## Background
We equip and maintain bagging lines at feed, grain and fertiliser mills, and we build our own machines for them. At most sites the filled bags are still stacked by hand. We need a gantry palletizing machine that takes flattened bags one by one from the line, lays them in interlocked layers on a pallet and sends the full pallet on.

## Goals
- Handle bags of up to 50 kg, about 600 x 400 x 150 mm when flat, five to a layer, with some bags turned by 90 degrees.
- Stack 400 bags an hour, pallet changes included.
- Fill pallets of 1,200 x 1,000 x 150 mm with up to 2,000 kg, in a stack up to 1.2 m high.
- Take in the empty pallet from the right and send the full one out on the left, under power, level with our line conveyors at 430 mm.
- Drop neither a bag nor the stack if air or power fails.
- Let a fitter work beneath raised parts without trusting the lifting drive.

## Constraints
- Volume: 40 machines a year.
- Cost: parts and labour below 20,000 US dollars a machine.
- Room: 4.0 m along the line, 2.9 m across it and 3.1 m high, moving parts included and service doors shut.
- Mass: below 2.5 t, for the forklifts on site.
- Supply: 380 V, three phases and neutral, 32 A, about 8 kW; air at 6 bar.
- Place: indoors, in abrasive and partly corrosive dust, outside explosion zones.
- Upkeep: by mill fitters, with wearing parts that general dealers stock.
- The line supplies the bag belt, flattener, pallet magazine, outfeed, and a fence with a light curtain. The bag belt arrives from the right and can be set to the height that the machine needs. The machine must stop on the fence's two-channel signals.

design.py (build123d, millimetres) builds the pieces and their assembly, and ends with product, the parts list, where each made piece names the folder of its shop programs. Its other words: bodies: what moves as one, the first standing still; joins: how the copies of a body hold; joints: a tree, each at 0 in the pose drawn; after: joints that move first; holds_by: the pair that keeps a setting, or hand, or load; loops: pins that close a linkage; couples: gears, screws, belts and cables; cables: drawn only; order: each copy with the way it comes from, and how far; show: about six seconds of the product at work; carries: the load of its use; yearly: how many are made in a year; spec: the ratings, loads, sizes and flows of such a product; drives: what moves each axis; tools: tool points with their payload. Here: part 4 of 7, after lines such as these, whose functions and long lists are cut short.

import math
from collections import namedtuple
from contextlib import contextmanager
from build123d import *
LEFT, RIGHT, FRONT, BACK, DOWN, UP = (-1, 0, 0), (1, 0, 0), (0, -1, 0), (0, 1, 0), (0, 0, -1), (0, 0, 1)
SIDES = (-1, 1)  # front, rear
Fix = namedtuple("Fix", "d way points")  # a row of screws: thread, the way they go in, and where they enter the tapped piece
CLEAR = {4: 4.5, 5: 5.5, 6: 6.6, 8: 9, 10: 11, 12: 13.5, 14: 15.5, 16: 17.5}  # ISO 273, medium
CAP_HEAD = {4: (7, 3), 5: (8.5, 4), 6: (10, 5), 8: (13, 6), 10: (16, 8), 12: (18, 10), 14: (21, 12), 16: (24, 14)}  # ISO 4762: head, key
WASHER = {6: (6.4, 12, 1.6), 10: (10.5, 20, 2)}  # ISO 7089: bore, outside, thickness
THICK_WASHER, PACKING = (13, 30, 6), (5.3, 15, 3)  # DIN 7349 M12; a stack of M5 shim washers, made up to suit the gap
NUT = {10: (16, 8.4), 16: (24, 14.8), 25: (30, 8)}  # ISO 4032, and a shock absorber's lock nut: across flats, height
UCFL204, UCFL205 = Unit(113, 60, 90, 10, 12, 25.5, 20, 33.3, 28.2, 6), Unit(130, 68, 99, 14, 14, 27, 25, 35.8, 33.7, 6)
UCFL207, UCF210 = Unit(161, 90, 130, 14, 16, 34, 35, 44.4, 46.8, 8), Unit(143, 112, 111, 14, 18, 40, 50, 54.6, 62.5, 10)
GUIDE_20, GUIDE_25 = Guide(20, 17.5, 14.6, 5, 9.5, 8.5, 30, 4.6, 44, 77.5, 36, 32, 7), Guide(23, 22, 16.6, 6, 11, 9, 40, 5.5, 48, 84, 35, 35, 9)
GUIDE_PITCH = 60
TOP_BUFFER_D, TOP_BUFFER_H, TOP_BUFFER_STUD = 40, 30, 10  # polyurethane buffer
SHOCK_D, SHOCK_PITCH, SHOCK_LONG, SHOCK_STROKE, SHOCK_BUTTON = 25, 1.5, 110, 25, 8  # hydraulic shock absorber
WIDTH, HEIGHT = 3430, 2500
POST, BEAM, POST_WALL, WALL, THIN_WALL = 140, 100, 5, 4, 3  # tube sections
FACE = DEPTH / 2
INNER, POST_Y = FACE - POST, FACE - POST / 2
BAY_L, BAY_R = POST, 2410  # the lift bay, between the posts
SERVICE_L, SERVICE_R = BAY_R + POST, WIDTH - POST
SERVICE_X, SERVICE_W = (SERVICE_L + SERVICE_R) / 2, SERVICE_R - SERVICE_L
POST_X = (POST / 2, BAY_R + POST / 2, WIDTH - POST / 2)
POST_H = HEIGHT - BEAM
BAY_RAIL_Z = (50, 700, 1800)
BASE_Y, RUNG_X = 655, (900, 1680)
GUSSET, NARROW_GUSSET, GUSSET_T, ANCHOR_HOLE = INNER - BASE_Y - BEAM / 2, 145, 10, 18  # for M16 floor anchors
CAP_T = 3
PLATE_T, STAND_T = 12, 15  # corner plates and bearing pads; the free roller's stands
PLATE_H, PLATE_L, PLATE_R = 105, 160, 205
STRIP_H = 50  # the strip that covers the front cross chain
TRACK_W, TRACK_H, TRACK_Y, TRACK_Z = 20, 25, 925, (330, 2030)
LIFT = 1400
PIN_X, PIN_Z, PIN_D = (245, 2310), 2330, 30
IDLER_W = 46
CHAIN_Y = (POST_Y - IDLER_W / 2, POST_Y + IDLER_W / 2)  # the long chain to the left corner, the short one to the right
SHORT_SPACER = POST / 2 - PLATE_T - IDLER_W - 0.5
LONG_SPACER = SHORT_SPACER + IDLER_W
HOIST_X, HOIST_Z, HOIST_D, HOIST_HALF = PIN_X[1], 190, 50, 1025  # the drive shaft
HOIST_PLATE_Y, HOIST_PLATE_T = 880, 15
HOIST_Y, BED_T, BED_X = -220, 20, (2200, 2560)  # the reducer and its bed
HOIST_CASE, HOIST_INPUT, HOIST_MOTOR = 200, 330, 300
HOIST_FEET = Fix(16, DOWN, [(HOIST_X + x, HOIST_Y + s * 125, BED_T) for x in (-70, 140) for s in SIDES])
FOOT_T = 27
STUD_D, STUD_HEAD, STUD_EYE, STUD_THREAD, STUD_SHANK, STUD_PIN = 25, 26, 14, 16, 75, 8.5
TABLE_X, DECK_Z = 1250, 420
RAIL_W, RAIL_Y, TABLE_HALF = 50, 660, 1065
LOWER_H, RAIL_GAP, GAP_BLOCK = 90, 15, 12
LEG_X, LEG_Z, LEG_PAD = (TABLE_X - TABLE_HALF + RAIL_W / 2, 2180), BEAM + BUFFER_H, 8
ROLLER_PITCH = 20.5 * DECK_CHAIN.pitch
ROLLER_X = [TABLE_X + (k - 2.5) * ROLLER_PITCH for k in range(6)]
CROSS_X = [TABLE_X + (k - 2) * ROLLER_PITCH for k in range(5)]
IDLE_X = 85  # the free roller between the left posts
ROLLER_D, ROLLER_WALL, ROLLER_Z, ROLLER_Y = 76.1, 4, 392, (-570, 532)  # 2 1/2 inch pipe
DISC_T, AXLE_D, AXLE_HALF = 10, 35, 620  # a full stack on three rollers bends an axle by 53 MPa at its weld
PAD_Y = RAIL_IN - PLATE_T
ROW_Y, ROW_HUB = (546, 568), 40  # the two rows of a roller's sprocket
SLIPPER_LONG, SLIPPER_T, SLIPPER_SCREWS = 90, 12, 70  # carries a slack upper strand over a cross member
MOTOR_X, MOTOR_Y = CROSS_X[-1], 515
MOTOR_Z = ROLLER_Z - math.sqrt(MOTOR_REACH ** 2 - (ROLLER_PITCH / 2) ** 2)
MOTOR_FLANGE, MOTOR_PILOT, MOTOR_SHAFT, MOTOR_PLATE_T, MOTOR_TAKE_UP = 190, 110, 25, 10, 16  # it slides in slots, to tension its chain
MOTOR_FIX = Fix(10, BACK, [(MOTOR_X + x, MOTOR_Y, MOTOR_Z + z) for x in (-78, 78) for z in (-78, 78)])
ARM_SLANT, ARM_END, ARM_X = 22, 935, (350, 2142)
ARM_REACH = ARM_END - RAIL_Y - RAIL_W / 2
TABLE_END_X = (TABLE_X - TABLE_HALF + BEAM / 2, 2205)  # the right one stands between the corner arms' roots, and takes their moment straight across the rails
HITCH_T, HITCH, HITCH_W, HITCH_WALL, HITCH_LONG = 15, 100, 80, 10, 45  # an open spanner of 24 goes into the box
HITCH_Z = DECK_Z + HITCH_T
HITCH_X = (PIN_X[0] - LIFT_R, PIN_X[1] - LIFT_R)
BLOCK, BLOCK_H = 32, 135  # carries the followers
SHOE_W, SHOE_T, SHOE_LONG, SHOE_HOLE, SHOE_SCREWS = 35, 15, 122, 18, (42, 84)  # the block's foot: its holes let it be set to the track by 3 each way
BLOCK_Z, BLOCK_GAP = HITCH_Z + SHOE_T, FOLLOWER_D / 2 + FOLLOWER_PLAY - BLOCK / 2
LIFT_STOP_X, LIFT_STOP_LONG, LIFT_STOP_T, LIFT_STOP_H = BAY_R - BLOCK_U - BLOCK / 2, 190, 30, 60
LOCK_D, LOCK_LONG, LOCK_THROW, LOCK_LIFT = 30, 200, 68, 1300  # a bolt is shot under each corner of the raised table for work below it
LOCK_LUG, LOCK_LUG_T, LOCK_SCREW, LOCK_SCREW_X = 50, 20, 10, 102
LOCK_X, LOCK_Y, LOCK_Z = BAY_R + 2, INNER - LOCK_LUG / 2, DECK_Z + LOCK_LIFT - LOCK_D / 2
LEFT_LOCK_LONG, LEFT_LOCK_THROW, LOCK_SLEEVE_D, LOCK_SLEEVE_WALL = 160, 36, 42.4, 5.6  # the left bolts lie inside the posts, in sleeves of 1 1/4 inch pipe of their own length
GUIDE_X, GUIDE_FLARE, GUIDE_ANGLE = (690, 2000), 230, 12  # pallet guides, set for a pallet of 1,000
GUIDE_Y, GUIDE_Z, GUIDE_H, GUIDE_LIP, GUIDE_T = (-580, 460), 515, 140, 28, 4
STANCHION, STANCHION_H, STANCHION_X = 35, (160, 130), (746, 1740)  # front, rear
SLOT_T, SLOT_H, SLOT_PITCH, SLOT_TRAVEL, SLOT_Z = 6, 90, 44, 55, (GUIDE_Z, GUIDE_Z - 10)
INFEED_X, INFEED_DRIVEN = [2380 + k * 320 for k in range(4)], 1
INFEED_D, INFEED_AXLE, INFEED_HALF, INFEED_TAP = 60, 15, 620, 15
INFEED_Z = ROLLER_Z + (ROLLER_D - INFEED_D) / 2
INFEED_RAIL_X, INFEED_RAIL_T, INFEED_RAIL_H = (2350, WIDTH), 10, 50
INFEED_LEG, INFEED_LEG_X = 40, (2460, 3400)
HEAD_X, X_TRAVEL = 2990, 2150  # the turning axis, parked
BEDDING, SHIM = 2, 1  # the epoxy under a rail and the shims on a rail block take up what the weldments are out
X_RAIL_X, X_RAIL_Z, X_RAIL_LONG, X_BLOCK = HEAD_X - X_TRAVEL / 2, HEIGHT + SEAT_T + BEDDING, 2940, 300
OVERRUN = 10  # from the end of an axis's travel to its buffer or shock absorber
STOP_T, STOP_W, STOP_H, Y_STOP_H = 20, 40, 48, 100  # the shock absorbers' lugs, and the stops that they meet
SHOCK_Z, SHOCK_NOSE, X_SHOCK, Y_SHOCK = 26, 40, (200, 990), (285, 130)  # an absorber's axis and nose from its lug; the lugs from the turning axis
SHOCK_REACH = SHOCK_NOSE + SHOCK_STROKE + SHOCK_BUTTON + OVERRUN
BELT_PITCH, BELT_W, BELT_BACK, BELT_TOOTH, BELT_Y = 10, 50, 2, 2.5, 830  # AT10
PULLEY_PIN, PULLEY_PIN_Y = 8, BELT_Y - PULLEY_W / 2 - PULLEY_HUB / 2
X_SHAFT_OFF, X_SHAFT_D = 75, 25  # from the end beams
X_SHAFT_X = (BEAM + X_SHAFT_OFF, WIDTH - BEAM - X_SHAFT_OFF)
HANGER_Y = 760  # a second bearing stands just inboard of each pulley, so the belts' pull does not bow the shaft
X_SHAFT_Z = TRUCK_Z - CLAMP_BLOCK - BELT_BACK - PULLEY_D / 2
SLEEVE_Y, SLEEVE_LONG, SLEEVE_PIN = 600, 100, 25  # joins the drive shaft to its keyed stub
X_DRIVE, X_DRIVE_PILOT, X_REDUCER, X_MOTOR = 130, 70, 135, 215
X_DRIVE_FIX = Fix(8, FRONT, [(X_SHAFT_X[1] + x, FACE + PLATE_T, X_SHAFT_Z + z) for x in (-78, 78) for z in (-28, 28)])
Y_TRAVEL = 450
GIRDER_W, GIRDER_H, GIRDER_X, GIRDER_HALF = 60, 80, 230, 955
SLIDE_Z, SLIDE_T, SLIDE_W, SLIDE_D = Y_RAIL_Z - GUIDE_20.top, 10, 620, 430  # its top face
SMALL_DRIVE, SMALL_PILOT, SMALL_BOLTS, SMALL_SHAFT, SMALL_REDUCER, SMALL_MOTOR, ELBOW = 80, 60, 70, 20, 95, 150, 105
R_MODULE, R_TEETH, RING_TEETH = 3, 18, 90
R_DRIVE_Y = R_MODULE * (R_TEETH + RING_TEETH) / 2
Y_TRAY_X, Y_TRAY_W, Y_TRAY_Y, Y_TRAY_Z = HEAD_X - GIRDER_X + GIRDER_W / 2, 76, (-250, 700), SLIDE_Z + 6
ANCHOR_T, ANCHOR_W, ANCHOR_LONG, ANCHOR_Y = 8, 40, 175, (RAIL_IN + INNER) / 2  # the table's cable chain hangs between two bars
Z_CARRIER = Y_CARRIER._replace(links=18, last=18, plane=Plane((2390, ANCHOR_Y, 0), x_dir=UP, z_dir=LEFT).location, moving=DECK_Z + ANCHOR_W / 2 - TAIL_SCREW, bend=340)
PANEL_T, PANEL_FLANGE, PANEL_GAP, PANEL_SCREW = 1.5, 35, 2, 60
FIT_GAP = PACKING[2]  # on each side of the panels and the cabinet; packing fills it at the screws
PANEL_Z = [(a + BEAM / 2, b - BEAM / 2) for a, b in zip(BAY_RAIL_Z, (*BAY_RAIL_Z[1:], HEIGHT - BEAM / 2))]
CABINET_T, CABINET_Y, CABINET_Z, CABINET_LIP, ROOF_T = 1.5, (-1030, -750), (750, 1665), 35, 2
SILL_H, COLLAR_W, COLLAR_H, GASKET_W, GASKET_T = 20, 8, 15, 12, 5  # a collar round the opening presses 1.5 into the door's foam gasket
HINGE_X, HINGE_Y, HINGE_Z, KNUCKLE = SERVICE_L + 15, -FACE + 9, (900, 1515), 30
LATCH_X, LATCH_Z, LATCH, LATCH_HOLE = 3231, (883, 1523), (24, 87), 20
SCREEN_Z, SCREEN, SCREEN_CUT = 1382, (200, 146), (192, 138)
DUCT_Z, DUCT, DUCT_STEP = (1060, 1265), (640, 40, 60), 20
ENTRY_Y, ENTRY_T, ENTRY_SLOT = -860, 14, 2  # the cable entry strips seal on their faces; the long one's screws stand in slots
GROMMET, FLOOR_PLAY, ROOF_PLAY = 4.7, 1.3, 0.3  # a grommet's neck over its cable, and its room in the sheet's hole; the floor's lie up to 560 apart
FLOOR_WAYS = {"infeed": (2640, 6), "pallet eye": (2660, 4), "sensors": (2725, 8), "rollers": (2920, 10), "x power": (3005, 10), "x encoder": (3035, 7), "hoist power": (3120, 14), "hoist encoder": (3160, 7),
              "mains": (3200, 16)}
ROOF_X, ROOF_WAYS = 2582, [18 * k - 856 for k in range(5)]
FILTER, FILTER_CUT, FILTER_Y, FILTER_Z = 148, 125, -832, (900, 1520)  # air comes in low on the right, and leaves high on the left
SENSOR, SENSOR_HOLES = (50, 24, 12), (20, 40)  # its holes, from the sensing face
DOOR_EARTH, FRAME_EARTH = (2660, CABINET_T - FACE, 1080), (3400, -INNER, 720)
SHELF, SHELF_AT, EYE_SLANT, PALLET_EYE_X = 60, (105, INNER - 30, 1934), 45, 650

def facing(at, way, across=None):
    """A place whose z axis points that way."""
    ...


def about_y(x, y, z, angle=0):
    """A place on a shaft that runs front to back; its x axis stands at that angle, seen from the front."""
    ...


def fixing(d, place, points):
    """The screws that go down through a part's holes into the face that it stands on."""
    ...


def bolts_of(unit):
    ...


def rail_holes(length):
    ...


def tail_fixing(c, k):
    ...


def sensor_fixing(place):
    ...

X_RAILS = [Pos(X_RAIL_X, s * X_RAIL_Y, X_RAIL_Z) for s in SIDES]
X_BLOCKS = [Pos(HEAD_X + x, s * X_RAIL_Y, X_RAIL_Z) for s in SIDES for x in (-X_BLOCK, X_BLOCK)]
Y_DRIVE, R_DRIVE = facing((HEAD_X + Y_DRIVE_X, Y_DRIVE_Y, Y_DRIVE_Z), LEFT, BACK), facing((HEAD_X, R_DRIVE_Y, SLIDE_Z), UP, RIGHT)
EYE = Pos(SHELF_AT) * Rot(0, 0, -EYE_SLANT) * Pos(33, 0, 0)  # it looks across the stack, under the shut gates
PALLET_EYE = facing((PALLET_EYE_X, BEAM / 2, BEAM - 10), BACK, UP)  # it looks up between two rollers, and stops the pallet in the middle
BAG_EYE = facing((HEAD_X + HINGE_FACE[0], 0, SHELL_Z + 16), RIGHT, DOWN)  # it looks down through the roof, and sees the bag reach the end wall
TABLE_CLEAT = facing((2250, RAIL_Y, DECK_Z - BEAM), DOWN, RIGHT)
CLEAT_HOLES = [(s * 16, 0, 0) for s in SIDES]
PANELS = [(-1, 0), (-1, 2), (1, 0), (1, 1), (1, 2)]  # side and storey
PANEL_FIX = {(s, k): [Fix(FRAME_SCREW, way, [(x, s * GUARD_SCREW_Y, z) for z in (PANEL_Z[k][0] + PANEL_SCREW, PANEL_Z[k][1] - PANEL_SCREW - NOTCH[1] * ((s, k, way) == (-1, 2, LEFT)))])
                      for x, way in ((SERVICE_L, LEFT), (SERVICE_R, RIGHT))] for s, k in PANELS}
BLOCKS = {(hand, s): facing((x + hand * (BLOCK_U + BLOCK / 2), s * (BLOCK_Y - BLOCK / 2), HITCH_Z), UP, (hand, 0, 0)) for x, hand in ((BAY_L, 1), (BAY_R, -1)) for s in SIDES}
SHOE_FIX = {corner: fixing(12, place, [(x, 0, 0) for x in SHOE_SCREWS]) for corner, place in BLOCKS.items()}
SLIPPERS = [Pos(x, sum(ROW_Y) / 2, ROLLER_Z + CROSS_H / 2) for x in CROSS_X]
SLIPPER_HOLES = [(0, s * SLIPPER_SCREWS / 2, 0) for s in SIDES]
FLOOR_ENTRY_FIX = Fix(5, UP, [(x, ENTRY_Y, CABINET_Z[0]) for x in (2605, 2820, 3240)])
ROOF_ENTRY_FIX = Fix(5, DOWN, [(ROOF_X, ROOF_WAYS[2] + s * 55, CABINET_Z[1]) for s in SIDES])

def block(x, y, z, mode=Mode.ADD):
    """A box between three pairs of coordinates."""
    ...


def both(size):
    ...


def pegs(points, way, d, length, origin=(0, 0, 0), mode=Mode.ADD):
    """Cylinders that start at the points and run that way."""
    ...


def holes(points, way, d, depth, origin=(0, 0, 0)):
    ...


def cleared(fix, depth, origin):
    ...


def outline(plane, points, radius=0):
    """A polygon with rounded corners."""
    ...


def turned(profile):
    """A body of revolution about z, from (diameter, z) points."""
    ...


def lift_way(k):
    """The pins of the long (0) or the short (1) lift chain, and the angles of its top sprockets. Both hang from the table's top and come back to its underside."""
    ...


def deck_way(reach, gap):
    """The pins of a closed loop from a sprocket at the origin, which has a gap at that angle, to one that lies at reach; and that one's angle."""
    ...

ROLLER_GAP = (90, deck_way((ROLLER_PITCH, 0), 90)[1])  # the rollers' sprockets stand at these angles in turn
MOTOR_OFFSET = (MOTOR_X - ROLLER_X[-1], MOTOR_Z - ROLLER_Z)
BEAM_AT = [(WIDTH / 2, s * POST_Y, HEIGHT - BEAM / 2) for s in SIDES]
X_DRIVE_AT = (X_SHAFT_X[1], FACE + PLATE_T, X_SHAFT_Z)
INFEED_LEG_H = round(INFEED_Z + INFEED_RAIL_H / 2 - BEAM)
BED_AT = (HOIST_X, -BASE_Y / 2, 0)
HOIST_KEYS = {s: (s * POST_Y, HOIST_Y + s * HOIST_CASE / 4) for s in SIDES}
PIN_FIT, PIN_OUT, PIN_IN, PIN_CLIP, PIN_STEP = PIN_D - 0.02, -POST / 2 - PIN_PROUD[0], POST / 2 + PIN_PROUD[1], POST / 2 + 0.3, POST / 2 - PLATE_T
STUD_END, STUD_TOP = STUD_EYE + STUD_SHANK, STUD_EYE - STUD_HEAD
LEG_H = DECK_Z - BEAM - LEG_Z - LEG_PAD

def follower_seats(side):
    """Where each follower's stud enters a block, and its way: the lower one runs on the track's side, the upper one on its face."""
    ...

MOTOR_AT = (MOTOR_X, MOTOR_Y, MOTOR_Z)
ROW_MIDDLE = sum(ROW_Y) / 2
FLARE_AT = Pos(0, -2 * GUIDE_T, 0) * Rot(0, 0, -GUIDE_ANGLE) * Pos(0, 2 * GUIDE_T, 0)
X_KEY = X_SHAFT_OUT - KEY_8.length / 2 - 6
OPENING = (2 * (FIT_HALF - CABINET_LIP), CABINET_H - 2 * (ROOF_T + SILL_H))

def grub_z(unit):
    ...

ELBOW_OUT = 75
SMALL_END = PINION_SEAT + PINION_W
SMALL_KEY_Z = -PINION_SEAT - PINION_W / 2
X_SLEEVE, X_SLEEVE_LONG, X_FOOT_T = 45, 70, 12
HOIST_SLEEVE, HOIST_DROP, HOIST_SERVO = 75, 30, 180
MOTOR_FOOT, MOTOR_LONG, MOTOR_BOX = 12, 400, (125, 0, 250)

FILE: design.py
def make_wire_duct():
    long, wide, deep = DUCT
    with BuildPart() as part:
        block(both(long), (-deep, 0), both(wide))
        block(both(long), (2 - deep, -2), both(wide - 4), Mode.SUBTRACT)
        with Locations((0, -deep / 2 - 2, 0)):
            with GridLocations(DUCT_STEP, 1, long // DUCT_STEP - 1, 1):
                Box(9, deep - 12, wide, mode=Mode.SUBTRACT)
        holes([(x, 0, 0) for x in (-290, 10, 290)], FRONT, CLEAR[5], 2)
        holes([(x, -deep, 0) for x in (-290, 10, 290)], BACK, 12, 2)
    return part.part


def make_floor_entry():
    """A sealing strip that grips each cable."""
    xs = [p[0] for p in FLOOR_ENTRY_FIX.points]
    with BuildPart() as part:
        block((xs[0] - 12 - SERVICE_X, xs[-1] + 12 - SERVICE_X), both(36), (-ENTRY_T, 0))
        with BuildSketch():
            with Locations(*[(x - SERVICE_X, 0) for x in xs]):
                SlotCenterToCenter(ENTRY_SLOT, CLEAR[FLOOR_ENTRY_FIX.d])
        extrude(amount=-ENTRY_T, mode=Mode.SUBTRACT)
        for x, d in FLOOR_WAYS.values():
            pegs([(x - SERVICE_X, 0, 0)], UP, d + GROMMET, 2 * ROOF_T)
            holes([(x - SERVICE_X, 0, -ENTRY_T)], UP, d + 0.2, 2 * ENTRY_T)
    return part.part


def make_roof_entry():
    origin = (ROOF_X, ROOF_WAYS[2], CABINET_Z[1])
    with BuildPart() as part:
        block(both(30), both(130), (0, ENTRY_T))
        cleared(ROOF_ENTRY_FIX, ENTRY_T, origin)
        pegs([(0, y - origin[1], 0) for y in ROOF_WAYS], DOWN, 10 + GROMMET, 2 * ROOF_T)
        holes([(0, y - origin[1], ENTRY_T) for y in ROOF_WAYS], DOWN, 10.2, 2 * ENTRY_T)
    return part.part


FILTER_DEEP, FAN, FAN_T = 18, 120, 38


def make_filter(fan):
    """From the wall's outer face; z points out. A louvred frame with catches that snap into the cut-out."""
    with BuildPart() as part:
        with BuildSketch():
            RectangleRounded(FILTER, FILTER, 6)
        extrude(amount=12)
        block(both(FILTER_CUT - 0.6), both(FILTER_CUT - 0.6), (-FILTER_DEEP, 0))
        for s in SIDES:
            edge = FILTER_CUT / 2
            extrude(outline(Plane.YZ, [(s * (edge - 1), -CABINET_T - 0.3), (s * (edge + 0.6), -CABINET_T - 0.3), (s * (edge - 1), -10)]), amount=10, both=True)
        block(both(FILTER_CUT - 3.6), both(FILTER_CUT - 3.6), (2 - FILTER_DEEP, 8), Mode.SUBTRACT)
        with Locations((0, 0, 10)):
            with GridLocations(1, 12, 1, 10):
                Box(FAN, 7, 4, mode=Mode.SUBTRACT)
        if fan:
            block(both(FAN), both(FAN), (-FILTER_DEEP - FAN_T, -FILTER_DEEP))
        holes([(0, 0, 0)], DOWN, FAN - 6, FILTER_DEEP + FAN_T)
        if fan:
            pegs([(0, 0, -FILTER_DEEP - FAN_T)], UP, 52, FAN_T - 4)
            for size in ((FAN, 5), (5, FAN)):
                block(*map(both, size), (-FILTER_DEEP - FAN_T, 4 - FILTER_DEEP - FAN_T))
    return part.part


def make_earth_stud():
    """A weld stud with its ring terminal, toothed washer and nut."""
    with BuildPart() as part:
        turned([(0, 0), (14, 0), (14, 3), (6, 3), (6, 14), (0, 14)])
        with BuildSketch(Plane.XY.offset(3)):
            RegularPolygon(5, 6, major_radius=False)
        extrude(amount=5)
    return part.part


def make_door_gasket():
    """From the door's inner face, at its free thickness."""
    with BuildPart() as part:
        with BuildSketch(Plane.XZ):
            Rectangle(*(size + COLLAR_W + GASKET_W for size in OPENING))
            Rectangle(*(size + COLLAR_W - GASKET_W for size in OPENING), mode=Mode.SUBTRACT)
        extrude(amount=GASKET_T, dir=BACK)
    return part.part


def make_hinge_pin():
    with BuildPart() as part:
        turned([(0, -KNUCKLE), (12, -KNUCKLE), (12, 0), (6, 0), (6, 17), (4, 19), (0, 19)])
        block(both(6), (0, CABINET_Y[0] - HINGE_Y), (-KNUCKLE, 0))
        block((-6, 12), (CABINET_Y[0] - HINGE_Y - 3, CABINET_Y[0] - HINGE_Y), (-1.5 * KNUCKLE, 0.5 * KNUCKLE))  # its foot spreads the door's weight over the thin lip
    return part.part


def make_hinge_socket():
    with BuildPart() as part:
        pegs([(0, 0, 0)], UP, 12, KNUCKLE)
        block((-3, 12), (-FACE + CABINET_T - HINGE_Y, -3), (0, KNUCKLE))
        holes([(0, 0, 0)], UP, 6.1, 22)
    return part.part


LATCH_DEEP = CABINET_Y[0] + FACE + CABINET_T + 0.1


def make_latch_housing():
    """From the door's face; z points out."""
    with BuildPart() as part:
        with BuildSketch():
            with Locations((0, 0)):
                RectangleRounded(*LATCH, 4)
        extrude(amount=5)
        fillet(part.edges().group_by(Axis.Z)[-1], 2)
        pegs([(0, 0, 0)], DOWN, LATCH_HOLE, LATCH_DEEP - 5)
        Hole(5.05)
        holes([(0, 0, 5)], DOWN, 15.2, 3)
    return part.part


def make_latch_spindle():
    with BuildPart() as part:
        turned([(0, 4.5), (15, 4.5), (15, 2.1), (10, 2.1), (10, -LATCH_DEEP), (0, -LATCH_DEEP)])
        block(both(7), both(7), (-LATCH_DEEP - 2.8, -LATCH_DEEP))
        block(both(2), both(10), (2.5, 4.5), Mode.SUBTRACT)
        holes([(0, 0, -LATCH_DEEP - 2.8)], UP, 4, 10)
    return part.part


def make_latch_tongue():
    """A ramp runs round its edge, and draws the door onto its gasket."""
    reach, half, root = 34, 9, 10
    ramps = [[(s * half, -LATCH_DEEP - 2), (s * half, -LATCH_DEEP), (s * 3, -LATCH_DEEP)] for s in SIDES]
    with BuildPart() as part:
        with BuildSketch(Plane.XY.offset(-LATCH_DEEP)):
            with Locations((reach / 2, 0)):
                SlotCenterToCenter(reach, 2 * half)
        extrude(amount=-3)
        for ramp in ramps:
            extrude(outline(Plane.YZ.offset(root), ramp), amount=reach - root, dir=RIGHT, mode=Mode.SUBTRACT)
        revolve(outline(Plane.YZ.offset(reach), ramps[0]), Axis((reach, 0, 0), UP), 180, mode=Mode.SUBTRACT)
        block(both(7.05), both(7.05), (-LATCH_DEEP - 3, -LATCH_DEEP), Mode.SUBTRACT)
    return part.part


def make_latch_nut():
    with BuildPart() as part:
        with BuildSketch(Plane.XY.offset(-CABINET_T)):
            RegularPolygon(13, 6, major_radius=False)
            Circle(LATCH_HOLE / 2, mode=Mode.SUBTRACT)
        extrude(amount=-4)
    return part.part


SCREEN_DEEP, SCREEN_CLIP_X = 38, 85


def make_touchscreen():
    """From the door's face; z points out."""
    with BuildPart() as part:
        with BuildSketch():
            RectangleRounded(*SCREEN, 4)
        extrude(amount=6)
        block(both(SCREEN[0] - 26), both(SCREEN[1] - 26), (5, 6), Mode.SUBTRACT)
        block(both(SCREEN_CUT[0] - 1), both(SCREEN_CUT[1] - 1), (-SCREEN_DEEP, 0))
        holes([(s * SCREEN_CLIP_X, 0, -SCREEN_DEEP) for s in SIDES], UP, 4, 10)
    return part.part


def make_screen_frame():
    with BuildPart() as part:
        block(both(SCREEN[0] - 26), both(SCREEN[1] - 26), (5, 6))
        block(both(154), (-50, 38), (5, 6), Mode.SUBTRACT)
    return part.part


def make_screen_glass():
    with BuildPart() as part:
        block(both(154), (-50, 38), (5, 5.8))
    return part.part


def make_screen_clip():
    with BuildPart() as part:
        block((-7, 19), both(16), (-SCREEN_DEEP - 2, -SCREEN_DEEP))
        block((15, 19), both(16), (-SCREEN_DEEP, -CABINET_T))
        holes([(0, 0, -SCREEN_DEEP)], DOWN, CLEAR[4], 2)
    return part.part


BUTTON_NECK, BUTTON_DEEP = 14, 47


def make_selector():
    with BuildPart() as part:
        turned([(0, -BUTTON_NECK), (22, -BUTTON_NECK), (22, 0), (29.5, 0), (29.5, 9), (26, 11), (0, 11)])
        block(both(30), (0, 28), (0, 1.5))  # legend carrier
        block(both(8), both(26), (11, 26))
    return part.part


def make_reset_button():
    with BuildPart() as part:
        turned([(0, -BUTTON_NECK), (22, -BUTTON_NECK), (22, 0), (29.5, 0), (29.5, 9), (26, 11), (23, 11), (23, 10), (0, 10)])
        block(both(30), (0, 28), (0, 1.5))  # legend carrier
    return part.part


ISOLATOR_W, ISOLATOR_DEEP, SOCKET_DEEP = 60, 82, 20


def make_isolator_handle():
    """From the wall's outer face; z points out. A padlock goes through its grip."""
    with BuildPart() as part:
        with BuildSketch():
            RectangleRounded(65, 65, 6)
        extrude(amount=5)
        turned([(0, -BUTTON_NECK), (22, -BUTTON_NECK), (22, 0), (52, 0), (52, 14), (0, 14)])
        block(both(14), both(52), (14, 36))
        holes([(-7, 0, 27)], RIGHT, 8, 14)
    return part.part


def make_isolator():
    with BuildPart() as part:
        block(both(ISOLATOR_W), both(ISOLATOR_W), (-ISOLATOR_DEEP, -CABINET_T))
        holes([(0, 0, -CABINET_T)], DOWN, 22, BUTTON_NECK)
    return part.part


def make_panel_socket():
    """From the wall's outer face; z points out. Its mouth has a key."""
    with BuildPart() as part:
        turned([(0, -SOCKET_DEEP), (LATCH_HOLE, -SOCKET_DEEP), (LATCH_HOLE, 0), (28, 0), (28, 3), (23, 3), (23, 20), (18, 20), (18, 8), (0, 8)])
        block(both(2), (7.5, 10), (8, 19))
    return part.part


def make_stop_button():
    with BuildPart() as part:
        turned([(0, -BUTTON_NECK), (22, -BUTTON_NECK), (22, 0), (29.5, 0), (29.5, 11), (22, 11), (22, 20), (40, 24), (40, 39), (0, 39)])
        fillet(part.edges().group_by(Axis.Z)[-1], 8)
    return part.part


def make_contact_block():
    with BuildPart() as part:
        pegs([(0, 0, -CABINET_T)], DOWN, 29, BUTTON_NECK + 2)
        block(both(22), both(38), (-BUTTON_DEEP, -BUTTON_NECK - 2))
        holes([(0, 0, -CABINET_T)], DOWN, 22, BUTTON_NECK)
    return part.part


# ======== The machine, in the order in which it goes together

AT, BODIES, JOINS, STEPS = {}, {"frame": []}, [], [[]]


def put(piece, places, way=UP, travel=150, body="frame", **how):
    """One step of the assembly: copies of a piece come from that way. Gives their names."""
    places = [p if isinstance(p, Location) else Pos(*p) for p in places]
    names = [f"{piece}-{len(AT.get(piece, [])) + k + 1}" for k in range(len(places))]
    AT.setdefault(piece, []).extend(places)
    BODIES.setdefault(body, []).extend(names)
    STEPS[-1].append({"put": names, **(how or {"from": list(way), "travel": travel})})
    return names


def put_unit(parts, way=UP, travel=150, **how):
    """Parts (piece, place, body) that go in together, as those of a bought unit do."""
    names = [put(piece, [place], way, travel, body, **how)[0] for piece, place, body in parts]
    STEPS[-1][-len(parts):] = [{**STEPS[-1][-1], "put": names}]
    return names


@contextmanager
def aside(name, way=UP, travel=150, **how):
    """What is put inside this is built on the bench and goes in as one."""
    STEPS.append([])
    yield
    steps = STEPS.pop()
    STEPS[-1] += [{"group": name, "steps": steps}, {"put": ["@" + name], **(how or {"from": list(way), "travel": travel})}]


def join(kind, names, *others):
    """Joins each copy to the one at the same place in each other list; a short list repeats."""
    JOINS.extend([names[k % len(names)], other[k % len(other)], kind] for other in others for k in range(max(len(names), len(other))))
    return names


def weld(names, *others):  # MAG fillet welds; TIG on stainless steel and thin sheet
    return join("weld", names, *others)


def screw(fix, grip, length, body="frame", kind="Cap", *further, **how):
    """Screws through a part of thickness grip; further moves lead from their holes to the open."""
    out = -Vector(fix.way)
    return put(f"{kind} screw M{fix.d}x{length}", [facing(Vector(p) + out * grip, out) for p in fix.points], body=body, path=[list(out * (length + 2)), *map(list, further)], **how)


def washers(fix, grip, body="frame"):
    """Washers under the heads of screws that stand in slots. Gives the grip with them."""
    out = -Vector(fix.way)
    put(f"Washer M{fix.d}", [facing(Vector(p) + out * grip, out) for p in fix.points], tuple(out), 20, body)
    return grip + WASHER[fix.d][2]


def packed(fix, t, side, *further):
    """Packing is slid between a sheet and a post, and a screw goes through both."""
    put("Packing", [facing(p, -Vector(fix.way)) for p in fix.points], side_way(side), 110)
    screw(fix, FIT_GAP + t, 12, "frame", "Button", *further)


def clinch(fix, t, sheet, body="frame"):
    """Nuts that are pressed into the back of a thin sheet."""
    join("press", put("Clinch nut", [facing(Vector(p) + Vector(fix.way) * t, fix.way) for p in fix.points], fix.way, 3, body), sheet)


def profile_rail(axis, guide, length, rail, blocks, seat, on, body, screws):
    """A rail is set level and parallel within 0.03 over a bed of epoxy, and is screwed tight when that has cured. Its two blocks are pushed along for the screws under them."""
    join("glue", put(f"{axis} rail bedding", [rail], body=on, in_place="poured"), [seat])
    names = put_unit([(f"{axis} rail", rail, on), *[(f"{axis} rail block", place, body) for place in blocks]], tuple(Plane(rail).z_dir), 60)
    fix = fixing(guide.screw, rail, rail_holes(length))
    hidden = [p for p in fix.points if any(math.dist(p, tuple(b.position)) < GUIDE_PITCH for b in blocks)]
    screw(fix._replace(points=[p for p in fix.points if p not in hidden]), guide.h - guide.sink, screws, on)
    screw(fix._replace(points=hidden), guide.h - guide.sink, screws, on, aside=dict.fromkeys(names[1:], list(Plane(rail).x_dir * -2 * GUIDE_PITCH)))


def shock_absorber(lug, body):
    """It is screwed into its lug and locked. Its plunger moves only in an overrun, and is drawn fully out."""
    axis, way = lug * Pos(0, 0, SHOCK_Z) * facing((0, 0, 0), RIGHT, BACK), tuple(Plane(lug).x_dir)
    put_unit([(piece, axis * Pos(0, 0, SHOCK_NOSE), body) for piece in ("Shock absorber", "Shock plunger")], way, SHOCK_LONG - SHOCK_NOSE + 5)
    put("Lock nut M25", [axis], way, SHOCK_REACH, body)


def set_screw(d, length, place, shaft, z, body):
    """A set screw that comes along the place's y axis and bears on the shaft."""
    at = place * Pos(0, shaft / 2 + length, z) * Rot(-90, 0, 0)
    put(f"Set screw M{d}x{length}", [at], tuple(Plane(at).z_dir), 25, body)


def bearing(name, unit, place, body, on="frame", travel=80):
    return put_unit([(f"{name} housing", place, on), (f"{name} ring", place, body)], tuple(Plane(place).z_dir), travel)


def sensor(place, body="frame"):
    put("Photo-eye" if place in (EYE, PALLET_EYE, BAG_EYE) else "Proximity switch", [place], tuple(Plane(place).z_dir), 30, body)
    screw(sensor_fixing(place), SENSOR[2], 20, body)


def anchor_at(k):
    """The place of the bar at the moving (0) or the fixed (-1) end of the table's cable chain."""
    x, _, z = tail_fixing(Z_CARRIER, k).points[0]
    return Pos(x, ANCHOR_Y, z) * Rot(180 * (k + 1), 0, 0)


def side_way(s):
    return (0, s, 0)


# Every screw on a part that turns or travels, and every set screw and cam follower, goes in with medium threadlocker.

# ---- The frame is welded and painted
sills = put("Side rail", [(x, 0, BEAM / 2) for x in (POST_X[0], POST_X[2])])
base_rails = put("Base rail", [Pos(WIDTH / 2, s * BASE_Y, BEAM / 2) for s in SIDES])
centre = put("Centre rail", [(WIDTH / 2, 0, BEAM / 2)])
for name in base_rails + centre:
    weld([name], sills)
for x in RUNG_X:
    weld(put("Rung", [(x, s * BASE_Y / 2, BEAM / 2) for s in SIDES]), base_rails, centre)
ties = weld(put("Post tie", [(POST_X[1], s * (INNER - GUSSET / 2), BEAM / 2) for s in SIDES]), base_rails)
bed = weld(put("Hoist bed", [BED_AT]), base_rails[:1], centre)
posts = [[put(f"{side} {column} post", [(x, s * POST_Y, POST_H / 2)], side_way(s))[0] for s, side in zip(SIDES, ("Front", "Rear"))] for x, column in zip(POST_X, ("left", "middle", "right"))]
for pair, below in zip(posts, (sills[:1], ties, sills[1:])):
    weld(pair, below)
LEFT_LOCK_AT = [facing((0, s * POST_Y, LOCK_Z), RIGHT, BACK) for s in SIDES]
LOCK_SLEEVES = weld(put("Lock sleeve", LEFT_LOCK_AT, LEFT, LEFT_LOCK_LONG + 10), posts[0])  # all round, in both walls; ground flush outside
for piece, x, hand, sill in (("Floor gusset", BAY_L, 1, sills[:1]), ("Narrow gusset", BAY_R, -1, ties), ("Floor gusset", SERVICE_R, -1, sills[1:])):
    weld(put(piece, [facing((x, s * (INNER - GUSSET), GUSSET_T / 2), (0, 0, hand * s), (hand, 0, 0)) for s in SIDES]), base_rails, sill)
for s, middle, right in zip(SIDES, posts[1], posts[2]):
    weld(put("Bay rail", [(SERVICE_X, s * POST_Y, z) for z in BAY_RAIL_Z], side_way(s), 200), [middle], [right])
for k in (1, 2):
    weld(put("Side rail", [(POST_X[k], 0, BAY_RAIL_Z[2])], UP, 700), posts[k])
tracks = [weld(put("Track", [(x, s * TRACK_Y, sum(TRACK_Z) / 2) for s in SIDES], way, 60), pair) for x, way, pair in ((BAY_L + TRACK_H / 2, RIGHT, posts[0]), (BAY_R - TRACK_H / 2, LEFT, posts[1]))]
beams = put("Front beam", BEAM_AT[:1]) + put("Rear beam", BEAM_AT[1:])
weld(beams, *posts)
for x, way in ((CAP_T / 2, LEFT), (WIDTH - CAP_T / 2, RIGHT)):
    weld(put("Beam cap", [(x, y, z) for _, y, z in BEAM_AT], way, 20), beams)
for end, x, shaft_x in zip(SIDES, (BEAM / 2, WIDTH - BEAM / 2), X_SHAFT_X):
    end_beam = weld(put("End beam", [(x, 0, HEIGHT - BEAM / 2)]), beams)
    weld(put("Shaft hanger", [facing((shaft_x, s * (HANGER_Y + PLATE_T / 2), X_SHAFT_Z), UP, (end, 0, 0)) for s in SIDES]), end_beam)
for kind, y, way in (("inner", INNER + PLATE_T / 2, -1), ("corner", FACE - PLATE_T / 2, 1)):
    for s, beam, left, middle in zip(SIDES, beams, posts[0], posts[1]):
        weld(put(f"Left {kind} plate", [(BAY_L, s * y, POST_H)], side_way(s * way), 60), [beam], [left])
        weld(put(f"Right {kind} plate", [Pos(BAY_R, s * y, POST_H) * Rot(0, 0, 180)], side_way(s * way), 60), [beam], [middle])
weld(put("Chain strip", [((BAY_L + PLATE_L + BAY_R - PLATE_R) / 2, 2 * WALL - FACE, POST_H - STRIP_H / 2)], FRONT, 60), beams[:1])
for x in X_SHAFT_X:
    for s, beam in zip(SIDES, beams):
        weld(put("Shaft pad", [(x, s * (INNER - PLATE_T / 2), X_SHAFT_Z)], UP), [beam])
weld(put("X drive pad", [X_DRIVE_AT], BACK, 40), beams[1:])
seats = weld(put("X rail seat", [rail * Pos(0, 0, -BEDDING) for rail in X_RAILS]), beams)
for end, x in zip(SIDES, (HEAD_X - X_TRAVEL, HEAD_X)):
    weld(put("End stop", [facing((x + end * (X_SHOCK[0] + SHOCK_REACH), s * X_SHOCK[1], HEIGHT), UP, (-end, 0, 0)) for s in SIDES]), beams)
weld(put("Hoist bearing plate", [(HOIST_X, s * (HOIST_PLATE_Y - HOIST_PLATE_T / 2), HOIST_Z) for s in SIDES]), ties)
weld(put("Roller stand", [(IDLE_X, s * (PAD_Y + STAND_T / 2), ROLLER_Z) for s in SIDES]), sills[:1])
LIFT_STOPS = {s: Pos(LIFT_STOP_X, s * (INNER - LIFT_STOP_T / 2), BLOCK_Z + BLOCK_H + LIFT + OVERRUN + TOP_BUFFER_H) for s in SIDES}
LOCK_LUG_X = [LOCK_X + LOCK_SCREW_X - LOCK_THROW / 2 + x for x in both(LOCK_THROW + CAP_HEAD[LOCK_SCREW][0] + LOCK_LUG_T)]
for s, middle in zip(SIDES, posts[1]):
    weld(put("Lift stop", [LIFT_STOPS[s]], side_way(-s), 40), [middle])
    weld(put("Lock lug", [Pos(x, s * LOCK_Y, LOCK_Z) * Rot(0, 0, 90 - 90 * s) for x in LOCK_LUG_X], side_way(-s), 60), [middle])
weld(put("Chain anchor", [anchor_at(-1)], FRONT, 60), posts[1][1:])
for s, rail in zip(SIDES, base_rails):
    legs = weld(put("Infeed leg", [(x, s * (INFEED_HALF + INFEED_RAIL_T + INFEED_LEG / 2), BEAM + INFEED_LEG_H / 2) for x in INFEED_LEG_X]), [rail, sills[1]])
    weld(put("Infeed rail", [(INFEED_X[0], s * (INFEED_HALF + INFEED_RAIL_T / 2), INFEED_Z)]), legs)
weld(put("Eye shelf", [SHELF_AT], FRONT, 60), posts[0][1:])
weld(put("Earth stud", [facing(FRAME_EARTH, BACK)], BACK, 40), posts[2][:1])

# ---- Hoist drive
HOIST = about_y(HOIST_X, 0, HOIST_Z)
HOIST_MOTOR_AT = facing((HOIST_X + HOIST_INPUT, HOIST_Y, HOIST_Z - HOIST_DROP), RIGHT, UP)
HOIST_DRIVE = put_unit([("Hoist reducer", (HOIST_X, HOIST_Y, HOIST_Z), "frame"), ("Hoist motor", HOIST_MOTOR_AT, "frame"), ("Hoist output", HOIST * Pos(0, 0, HOIST_Y), "hoist shaft")], UP, 400)
screw(HOIST_FEET, FOOT_T, 45, "frame", "Cap", (0, 0, 400))
DRIVE_SPROCKETS = []
for s, piece in zip(SIDES, ("Front hoist shaft", "Rear hoist shaft")):
    with aside(f"{piece} with its key", side_way(s), 1400):
        put(piece, [HOIST], body="hoist shaft")
        put("Key 14x9x70", [HOIST * Pos(0, 0, HOIST_KEYS[s][1])], RIGHT, 20, "hoist shaft")
    place, hub = facing((HOIST_X, s * HOIST_PLATE_Y, HOIST_Z), side_way(s), (-s, 0, 0)), HOIST * Pos(0, 0, s * POST_Y)
    bearing("UCF210", UCF210, place, "hoist shaft", travel=200)
    screw(fixing(UCF210.bolt, place, bolts_of(UCF210)), UCF210.flange, 35)
    set_screw(10, 8, place, HOIST_D, grub_z(UCF210), "hoist shaft")
    put("Key 14x9x70", [hub], RIGHT, 20, "hoist shaft")
    DRIVE_SPROCKETS += put("Drive sprocket", [hub], side_way(s), 120, "hoist shaft")
    set_screw(10, 12, hub, HOIST_D, 0, "hoist shaft")


# ---- Roller table
def roller(name, x, angle, on, driven):
    """A roller is welded up, gets its sprocket and its two bearings, and drops in between its pads."""
    axis, mounts, sprocket = about_y(x, 0, ROLLER_Z, angle), [facing((x, s * PAD_Y, ROLLER_Z), side_way(-s), (s, 0, 0)) for s in SIDES], None
    with aside(name, UP, 200):
        axle = put("Roller axle" if driven else "Free axle", [axis], body=name)
        tube = put("Roller tube", [axis * Pos(0, 0, sum(ROLLER_Y) / 2)], BACK, 1300, name)
        for s, y in zip(SIDES, ROLLER_Y):
            weld(put("Roller disc", [axis * Pos(0, 0, y - s * (DISC_T / 2 + 3))], side_way(s), 130, name), axle, tube)
        if driven:
            hub = axis * Pos(0, 0, ROW_MIDDLE)
            put("Key 10x8x32", [hub], tuple(Plane(hub).x_dir), 15, name)
            sprocket = put("Roller sprocket", [hub], BACK, 100, name)[0]
            set_screw(6, 12, hub, AXLE_D, 0, name)
        for s, place in zip(SIDES, mounts):
            put_unit([("UCFL207 housing", place, on), ("UCFL207 ring", place, name)], side_way(s), 50)
            set_screw(UCFL207.grub, 6, place, AXLE_D, grub_z(UCFL207), name)
    for place in mounts:
        screw(fixing(UCFL207.bolt, place, bolts_of(UCFL207)), UCFL207.flange, 35, on, "Cap", (0, 0, 150))
    return sprocket


ROLLERS = [f"roller {k + 1}" for k in range(len(ROLLER_X))]
MOTOR_GAP = deck_way(MOTOR_OFFSET, ROLLER_GAP[1])[1]

with aside("table", path=[[0, 0, 400], [0, -2300, 0]]):
    rails = put("Deck rail", [Pos(TABLE_X, s * RAIL_Y, DECK_Z - BEAM / 2) * Rot(0, 0, 90 - 90 * s) for s in SIDES], body="table")
    for x in TABLE_END_X:
        weld(put("Table end", [(x, 0, DECK_Z - BEAM / 2)], body="table"), rails)
    cross = [weld(put("Cross member", [(x, 0, ROLLER_Z)], body="table"), rails) for x in CROSS_X]
    weld(put("Motor plate", [MOTOR_AT], DOWN, 100, "table"), cross[-1])
    for s, rail in zip(SIDES, rails):
        weld(put("Roller pad", [(x, s * (PAD_Y + PLATE_T / 2), ROLLER_Z) for x in ROLLER_X], body="table"), [rail])
        gaps = weld(put("Gap block", [(TABLE_X + (k - 5.5) * ROLLER_PITCH / 2, s * RAIL_Y, DECK_Z - BEAM - RAIL_GAP / 2) for k in range(11)], DOWN, 40, "table"), [rail])
        lower = weld(put("Lower rail", [(sum(LEG_X) / 2, s * RAIL_Y, DECK_Z - BEAM - RAIL_GAP - LOWER_H / 2)], DOWN, 100, "table"), gaps)
        legs = weld(put("Table leg", [(x, s * RAIL_Y, DECK_Z - BEAM - LEG_H / 2) for x in LEG_X], side_way(s), 80, "table"), [rail], lower)
        weld(put("Leg pad", [(x, s * RAIL_Y, LEG_Z) for x in LEG_X], DOWN, 30, "table"), legs)
        lean = ARM_REACH / 2 * math.tan(math.radians(ARM_SLANT))
        arms = weld(put("Corner arm", [Pos(x + hand * lean, s * (ARM_END - ARM_REACH / 2), DECK_Z - BEAM / 2) * Rot(0, 90 - 90 * hand * s, 0) * Rot(0, 0, -ARM_SLANT) for x, hand in zip(ARM_X, SIDES)],
                        side_way(s), 100, "table"), [rail])
        plates = [put(piece, [Pos(x, s * y, DECK_Z + HITCH_T / 2) * Rot(90 - 90 * s, 0, 0)], body="table")[0] for piece, x, y in (("Left hitch plate", HITCH_X[0], CHAIN_Y[0]), ("Right hitch plate", HITCH_X[1], POST_Y))]
        weld(plates, arms)
        weld(put("Hitch box", [Pos(x, s * y, HITCH_Z + HITCH / 2) * Rot(0, 0, turn) for x, y, turn in zip(HITCH_X, CHAIN_Y, (90, 0))], body="table"), plates)  # each opens toward the bay
        weld(put("Front stanchion" if s < 0 else "Rear stanchion", [(x, s * RAIL_Y, DECK_Z) for x in STANCHION_X], body="table"), [rail])
    weld(put("Chain anchor", [anchor_at(0)], body="table"), rails[1:])
    put("Buffer", [facing((x, s * RAIL_Y, LEG_Z), DOWN) for x in LEG_X for s in SIDES], DOWN, 30, "table")  # they bear the empty table; a loaded one hangs on its chains
    put("Cable cleat", [TABLE_CLEAT], DOWN, 30, "table")
    screw(fixing(4, TABLE_CLEAT, CLEAT_HOLES), 20, 25, "table")
    for place in SLIPPERS:
        put("Chain slipper", [place], UP, 30, "table")
        screw(fixing(4, place, SLIPPER_HOLES), SLIPPER_T, 20, "table")
    with aside("roller drive", FRONT, 100):
        motor_axis = about_y(MOTOR_X, MOTOR_Y, MOTOR_Z, MOTOR_GAP)
        ROLLER_DRIVE = put_unit([("Roller gearmotor", facing(MOTOR_AT, FRONT, RIGHT), "table"), ("Roller motor shaft", motor_axis, "roller motor")])
        hub = motor_axis * Pos(0, 0, ROW_MIDDLE - MOTOR_Y)
        put("Key 8x7x32", [hub], tuple(Plane(hub).x_dir), 15, "roller motor")
        MOTOR_SPROCKET = put("Motor sprocket", [hub], BACK, 70, "roller motor")[0]
        set_screw(6, 12, hub, MOTOR_SHAFT, 0, "roller motor")
    screw(MOTOR_FIX, MOTOR_FOOT, 35, "table", "Cap", (0, -450, 0))
    for piece, y in (("Washer M10", MOTOR_PLATE_T), ("Nut M10", MOTOR_PLATE_T + WASHER[10][2])):
        put(piece, [facing(Vector(p) + Vector(0, y, 0), BACK) for p in MOTOR_FIX.points], BACK, 20, "table")
    ROLLER_SPROCKETS = [roller(name, x, ROLLER_GAP[k % 2], "table", True) for k, (name, x) in enumerate(zip(ROLLERS, ROLLER_X))]
    LOOPS = [put("Roller loop", [Pos(ROLLER_X[k + k % 2], ROW_Y[k % 2], ROLLER_Z) * Rot(0, 0, 180 * (k % 2))], body="table", in_place="threaded")[0] for k in range(len(ROLLER_X) - 1)]
    MOTOR_LOOP = put("Motor loop", [(ROLLER_X[-1], ROW_Y[1], ROLLER_Z)], body="table", in_place="threaded")[0]
    for s, y, slot_z, bracket in zip(SIDES, GUIDE_Y, SLOT_Z, ("Short guide bracket", "Long guide bracket")):
        with aside(f"{bracket} and guide", RIGHT, 60):
            place = Pos(GUIDE_X[1], y, GUIDE_Z) * Rot(90 + 90 * s, 0, 0)
            guide = put("Pallet guide", [place], body="table")
            weld(put("Guide flare", [place * FLARE_AT], RIGHT, 50, "table"), guide)
            weld(put(bracket, [Pos(x + STANCHION / 2 + SLOT_T / 2, s * RAIL_Y, slot_z) * Rot(90 + 90 * s, 0, 0) for x in STANCHION_X], side_way(s), 50, "table"), guide)
        fix = Fix(10, LEFT, [(x + STANCHION / 2, s * RAIL_Y, slot_z + z) for x in STANCHION_X for z in both(SLOT_PITCH)])
        screw(fix, washers(fix, SLOT_T, "table"), 25, "table")
roller("free roller", IDLE_X, 0, "frame", False)

# ---- Followers, set to their tracks with a feeler, and top buffers
for (hand, s), place in BLOCKS.items():
    with aside(f"{'front' if s < 0 else 'rear'} {'left' if hand > 0 else 'right'} followers", path=[[0, -s * 60, 0], [0, 0, 200]]):
        shoe, post_at = put("Follower shoe", [place], body="table"), place * Pos(0, 0, SHOE_T)
        weld(put("Follower block" if hand == s else "Mirrored follower block", [post_at], body="table"), shoe)
        for seat in (post_at * facing(mouth, -way) for mouth, way in follower_seats(hand * s)):
            put("Cam follower", [seat], tuple(Plane(seat).z_dir), 36, "table")
    put("Thick washer", [Vector(p) + Vector(0, 0, SHOE_T) for p in SHOE_FIX[hand, s].points], body="table", path=[[0, 0, 200], [hand * 400, 0, 0]])
    screw(SHOE_FIX[hand, s], SHOE_T + THICK_WASHER[2], 35, "table")
put("Top buffer", [place * Rot(180, 0, 0) for place in LIFT_STOPS.values()], DOWN, 30)

# ---- Pallet infeed
INFEED = [f"infeed {k + 1}" for k in range(len(INFEED_X))]
INFEED_UNITS = []
for k, (name, x) in enumerate(zip(INFEED, INFEED_X)):
    kind = "Motor" if k == INFEED_DRIVEN else "Infeed"
    INFEED_UNITS.append(put_unit([(f"{kind} roller axle", about_y(x, 0, INFEED_Z), "frame"), (f"{kind} roller", about_y(x, 0, INFEED_Z), name)]))
for s in SIDES:
    screw(Fix(8, side_way(-s), [(x, s * INFEED_HALF, INFEED_Z) for x in INFEED_X]), INFEED_RAIL_T, 20, "frame", "Cap", (0, 0, 100))

# ---- Top sprockets and lift chains
IDLERS, LIFT_CHAINS, STUDS = {}, {}, {}
for s, side in zip(SIDES, ("front", "rear")):
    for k, x in enumerate(PIN_X):
        with aside(f"{side} sprockets {k + 1}", DOWN, 150):
            put("Short spacer", [about_y(x, s * (POST_Y - IDLER_W - SHORT_SPACER / 2), PIN_Z)])
            for chain in range(k + 1):
                name, place = f"{side} idler {k + chain + 1}", about_y(x, s * CHAIN_Y[chain], PIN_Z, lift_way(chain)[1][k - chain])
                IDLERS[name] = (put_unit([("Idler sprocket", place, name), ("Idler race", place, "frame")], side_way(s), 60)[0], s, chain, x)
            put(("Long spacer", "Short spacer")[k], [about_y(x, s * (POST_Y + k * IDLER_W + (LONG_SPACER, SHORT_SPACER)[k] / 2), PIN_Z)], side_way(s), 30)
        pin = facing((x, s * POST_Y, PIN_Z), side_way(-s), UP)
        join("snap", put("Sprocket pin", [pin], side_way(s), 170), put("Circlip 30", [pin * Pos(0, 0, PIN_CLIP + 0.05) * Rot(0, 0, -90)], side_way(-s), 20))
    for k, piece in enumerate(("Long lift chain", "Short lift chain")):
        top, bottom, y = lift_way(k)[0][0], lift_way(k)[0][-1], s * CHAIN_Y[k]
        with aside(f"{side} upper stud {k + 1}", UP, 80):
            put("Chain stud", [Pos(top.X, y, top.Y) * Rot(180, 0, 0)], body="table")
            put("Nut M16", [(top.X, y, HITCH_Z + HITCH)], DOWN, 70, "table")
        nut_h, opening = NUT[STUD_THREAD][1], [0, -s * 45, 0] if k else [45, 0, 0]
        under = HITCH_Z + HITCH - HITCH_WALL
        put("Nut M16", [(top.X, y, under - nut_h)], body="table", path=[[0, 0, top.Y - STUD_END - under - 2], opening])
        with aside(f"{side} lower stud {k + 1}", DOWN, 55):
            STUDS[s, k] = put("Chain stud", [(bottom.X, y, bottom.Y)], body="table")[0]
            put("Nut M16", [(bottom.X, y, DECK_Z - nut_h)], UP, 60, "table")
        over = HITCH_Z + k * HITCH_WALL  # this nut takes up the returning strand
        put("Nut M16", [(bottom.X, y, over)], body="table", path=[[0, 0, bottom.Y + STUD_END - over + 2], [0, -s * 45, 0]])
        LIFT_CHAINS[s, k] = put(piece, [(0, y, 0)], in_place="threaded")[0]

# ---- Panels
for (s, k), piece in zip(PANELS, ("Vent panel", "Upper panel", "Vent panel", "Plain panel", "Vent panel")):
    put(piece, [Pos(SERVICE_X, s * FACE, sum(PANEL_Z[k]) / 2) * Rot(0, 0, 90 + 90 * s)], side_way(s), 60)
    for fix in PANEL_FIX[s, k]:
        packed(fix, PANEL_T, s, (0, -300 * s, 0))

# ---- X drive
PULLEYS = {}
for x, piece, body in zip(X_SHAFT_X, ("X return shaft", "X drive shaft"), ("x return", "x shaft")):
    mounts = [(facing((x, s * y, X_SHAFT_Z), side_way(-s), (s, 0, 0)), length) for s in SIDES for y, length in ((INNER - PLATE_T, 35), (HANGER_Y, 30))]
    hubs = [facing((x, s * BELT_Y, X_SHAFT_Z), side_way(-s), UP) for s in SIDES]
    for place, length in mounts:
        bearing("UCFL205", UCFL205, place, body)
        screw(fixing(UCFL205.bolt, place, bolts_of(UCFL205)), UCFL205.flange, length)
    for s, hub in zip(SIDES, hubs):
        PULLEYS[body, s] = put("Pulley", [hub], UP, 150, body)[0]
    put(piece, [about_y(x, 0, X_SHAFT_Z, 90)], BACK, 2000, body)
    if body == "x shaft":
        sleeve = put("Shaft sleeve", [about_y(x, SLEEVE_Y, X_SHAFT_Z, 90)], body=body, path=[[0, SLEEVE_LONG / 2 + 0.5, 0], [0, 0, 150]])
        put("X drive stub", [about_y(x, 0, X_SHAFT_Z, 90)], BACK, 400, body)
        join("press", put("Spring pin", [(x, SLEEVE_Y + s * SLEEVE_PIN, X_SHAFT_Z) for s in SIDES], UP, 60, body), sleeve)
    for place, _ in mounts:
        set_screw(6, 5, place, X_SHAFT_D, grub_z(UCFL205), body)
    for s in SIDES:
        join("press", put("Spring pin", [(x, s * PULLEY_PIN_Y, X_SHAFT_Z)], UP, 60, body), [PULLEYS[body, s]])
put("Key 8x7x32", [about_y(X_SHAFT_X[1], X_KEY, X_SHAFT_Z, 90)], UP, 15, "x shaft")
X_REDUCER_AT = about_y(*X_DRIVE_AT)
X_MOTOR_AT = X_REDUCER_AT * Pos(0, 0, X_REDUCER) * Rot(0, 0, 90)
X_GEARMOTOR = put_unit([("X reducer", X_REDUCER_AT, "frame"), ("X motor", X_MOTOR_AT, "frame"), ("X output", about_y(*X_DRIVE_AT, 90), "x shaft")], BACK, 80)
screw(X_DRIVE_FIX, X_FOOT_T, 20)
BELTS = put("Timing belt", [(X_SHAFT_X[0], s * BELT_Y, X_SHAFT_Z) for s in SIDES], in_place="threaded")
for k, rail in enumerate(X_RAILS):
    profile_rail("X", GUIDE_25, X_RAIL_LONG, rail, X_BLOCKS[2 * k:2 * k + 2], seats[k], "frame", "bridge", 25)
put("Block shim", [place * Pos(0, 0, GUIDE_25.top) for place in X_BLOCKS], UP, 20, "bridge")


# ---- Bridge, slide and holder
def pinion_on(piece, drive, turn, body):
    """Key, pinion, washer and screw on a small reducer's output."""
    shaft, out = drive * Rot(0, 0, turn), tuple(-Plane(drive).z_dir)
    put("Key 6x6x25", [shaft * Pos(0, 0, SMALL_KEY_Z)], tuple(Plane(shaft).x_dir), 12, body)
    name = put(piece, [shaft * Pos(0, 0, -SMALL_END)], out, 40, body)[0]
    put("End washer", [shaft * Pos(0, 0, -SMALL_END - CAP_T)], out, 10, body)
    screw(Fix(6, tuple(Plane(drive).z_dir), [tuple((shaft * Pos(0, 0, -SMALL_END)).position)]), CAP_T, 16, body, "Button")
    return name


Y_TURN, R_TURN = 90, 90 + 180 / R_TEETH + 180  # a tooth of each pinion stands in a gap
Y_MOTOR_AT, R_MOTOR_AT = Y_DRIVE * Pos(0, 0, SMALL_REDUCER), facing((HEAD_X, R_DRIVE_Y + ELBOW_OUT, SLIDE_Z + ELBOW), BACK, RIGHT)
Y_STOPS = [facing((HEAD_X + s * (GIRDER_X + GIRDER_W / 2 + STOP_W / 2), s * (Y_TRAVEL + Y_SHOCK[1] + SHOCK_REACH), Y_TRAY_Z), UP, side_way(-s)) for s in SIDES]
GATES = dict(zip(SIDES, ("front gate", "rear gate")))
CYLINDERS, BARRELS = {}, {}
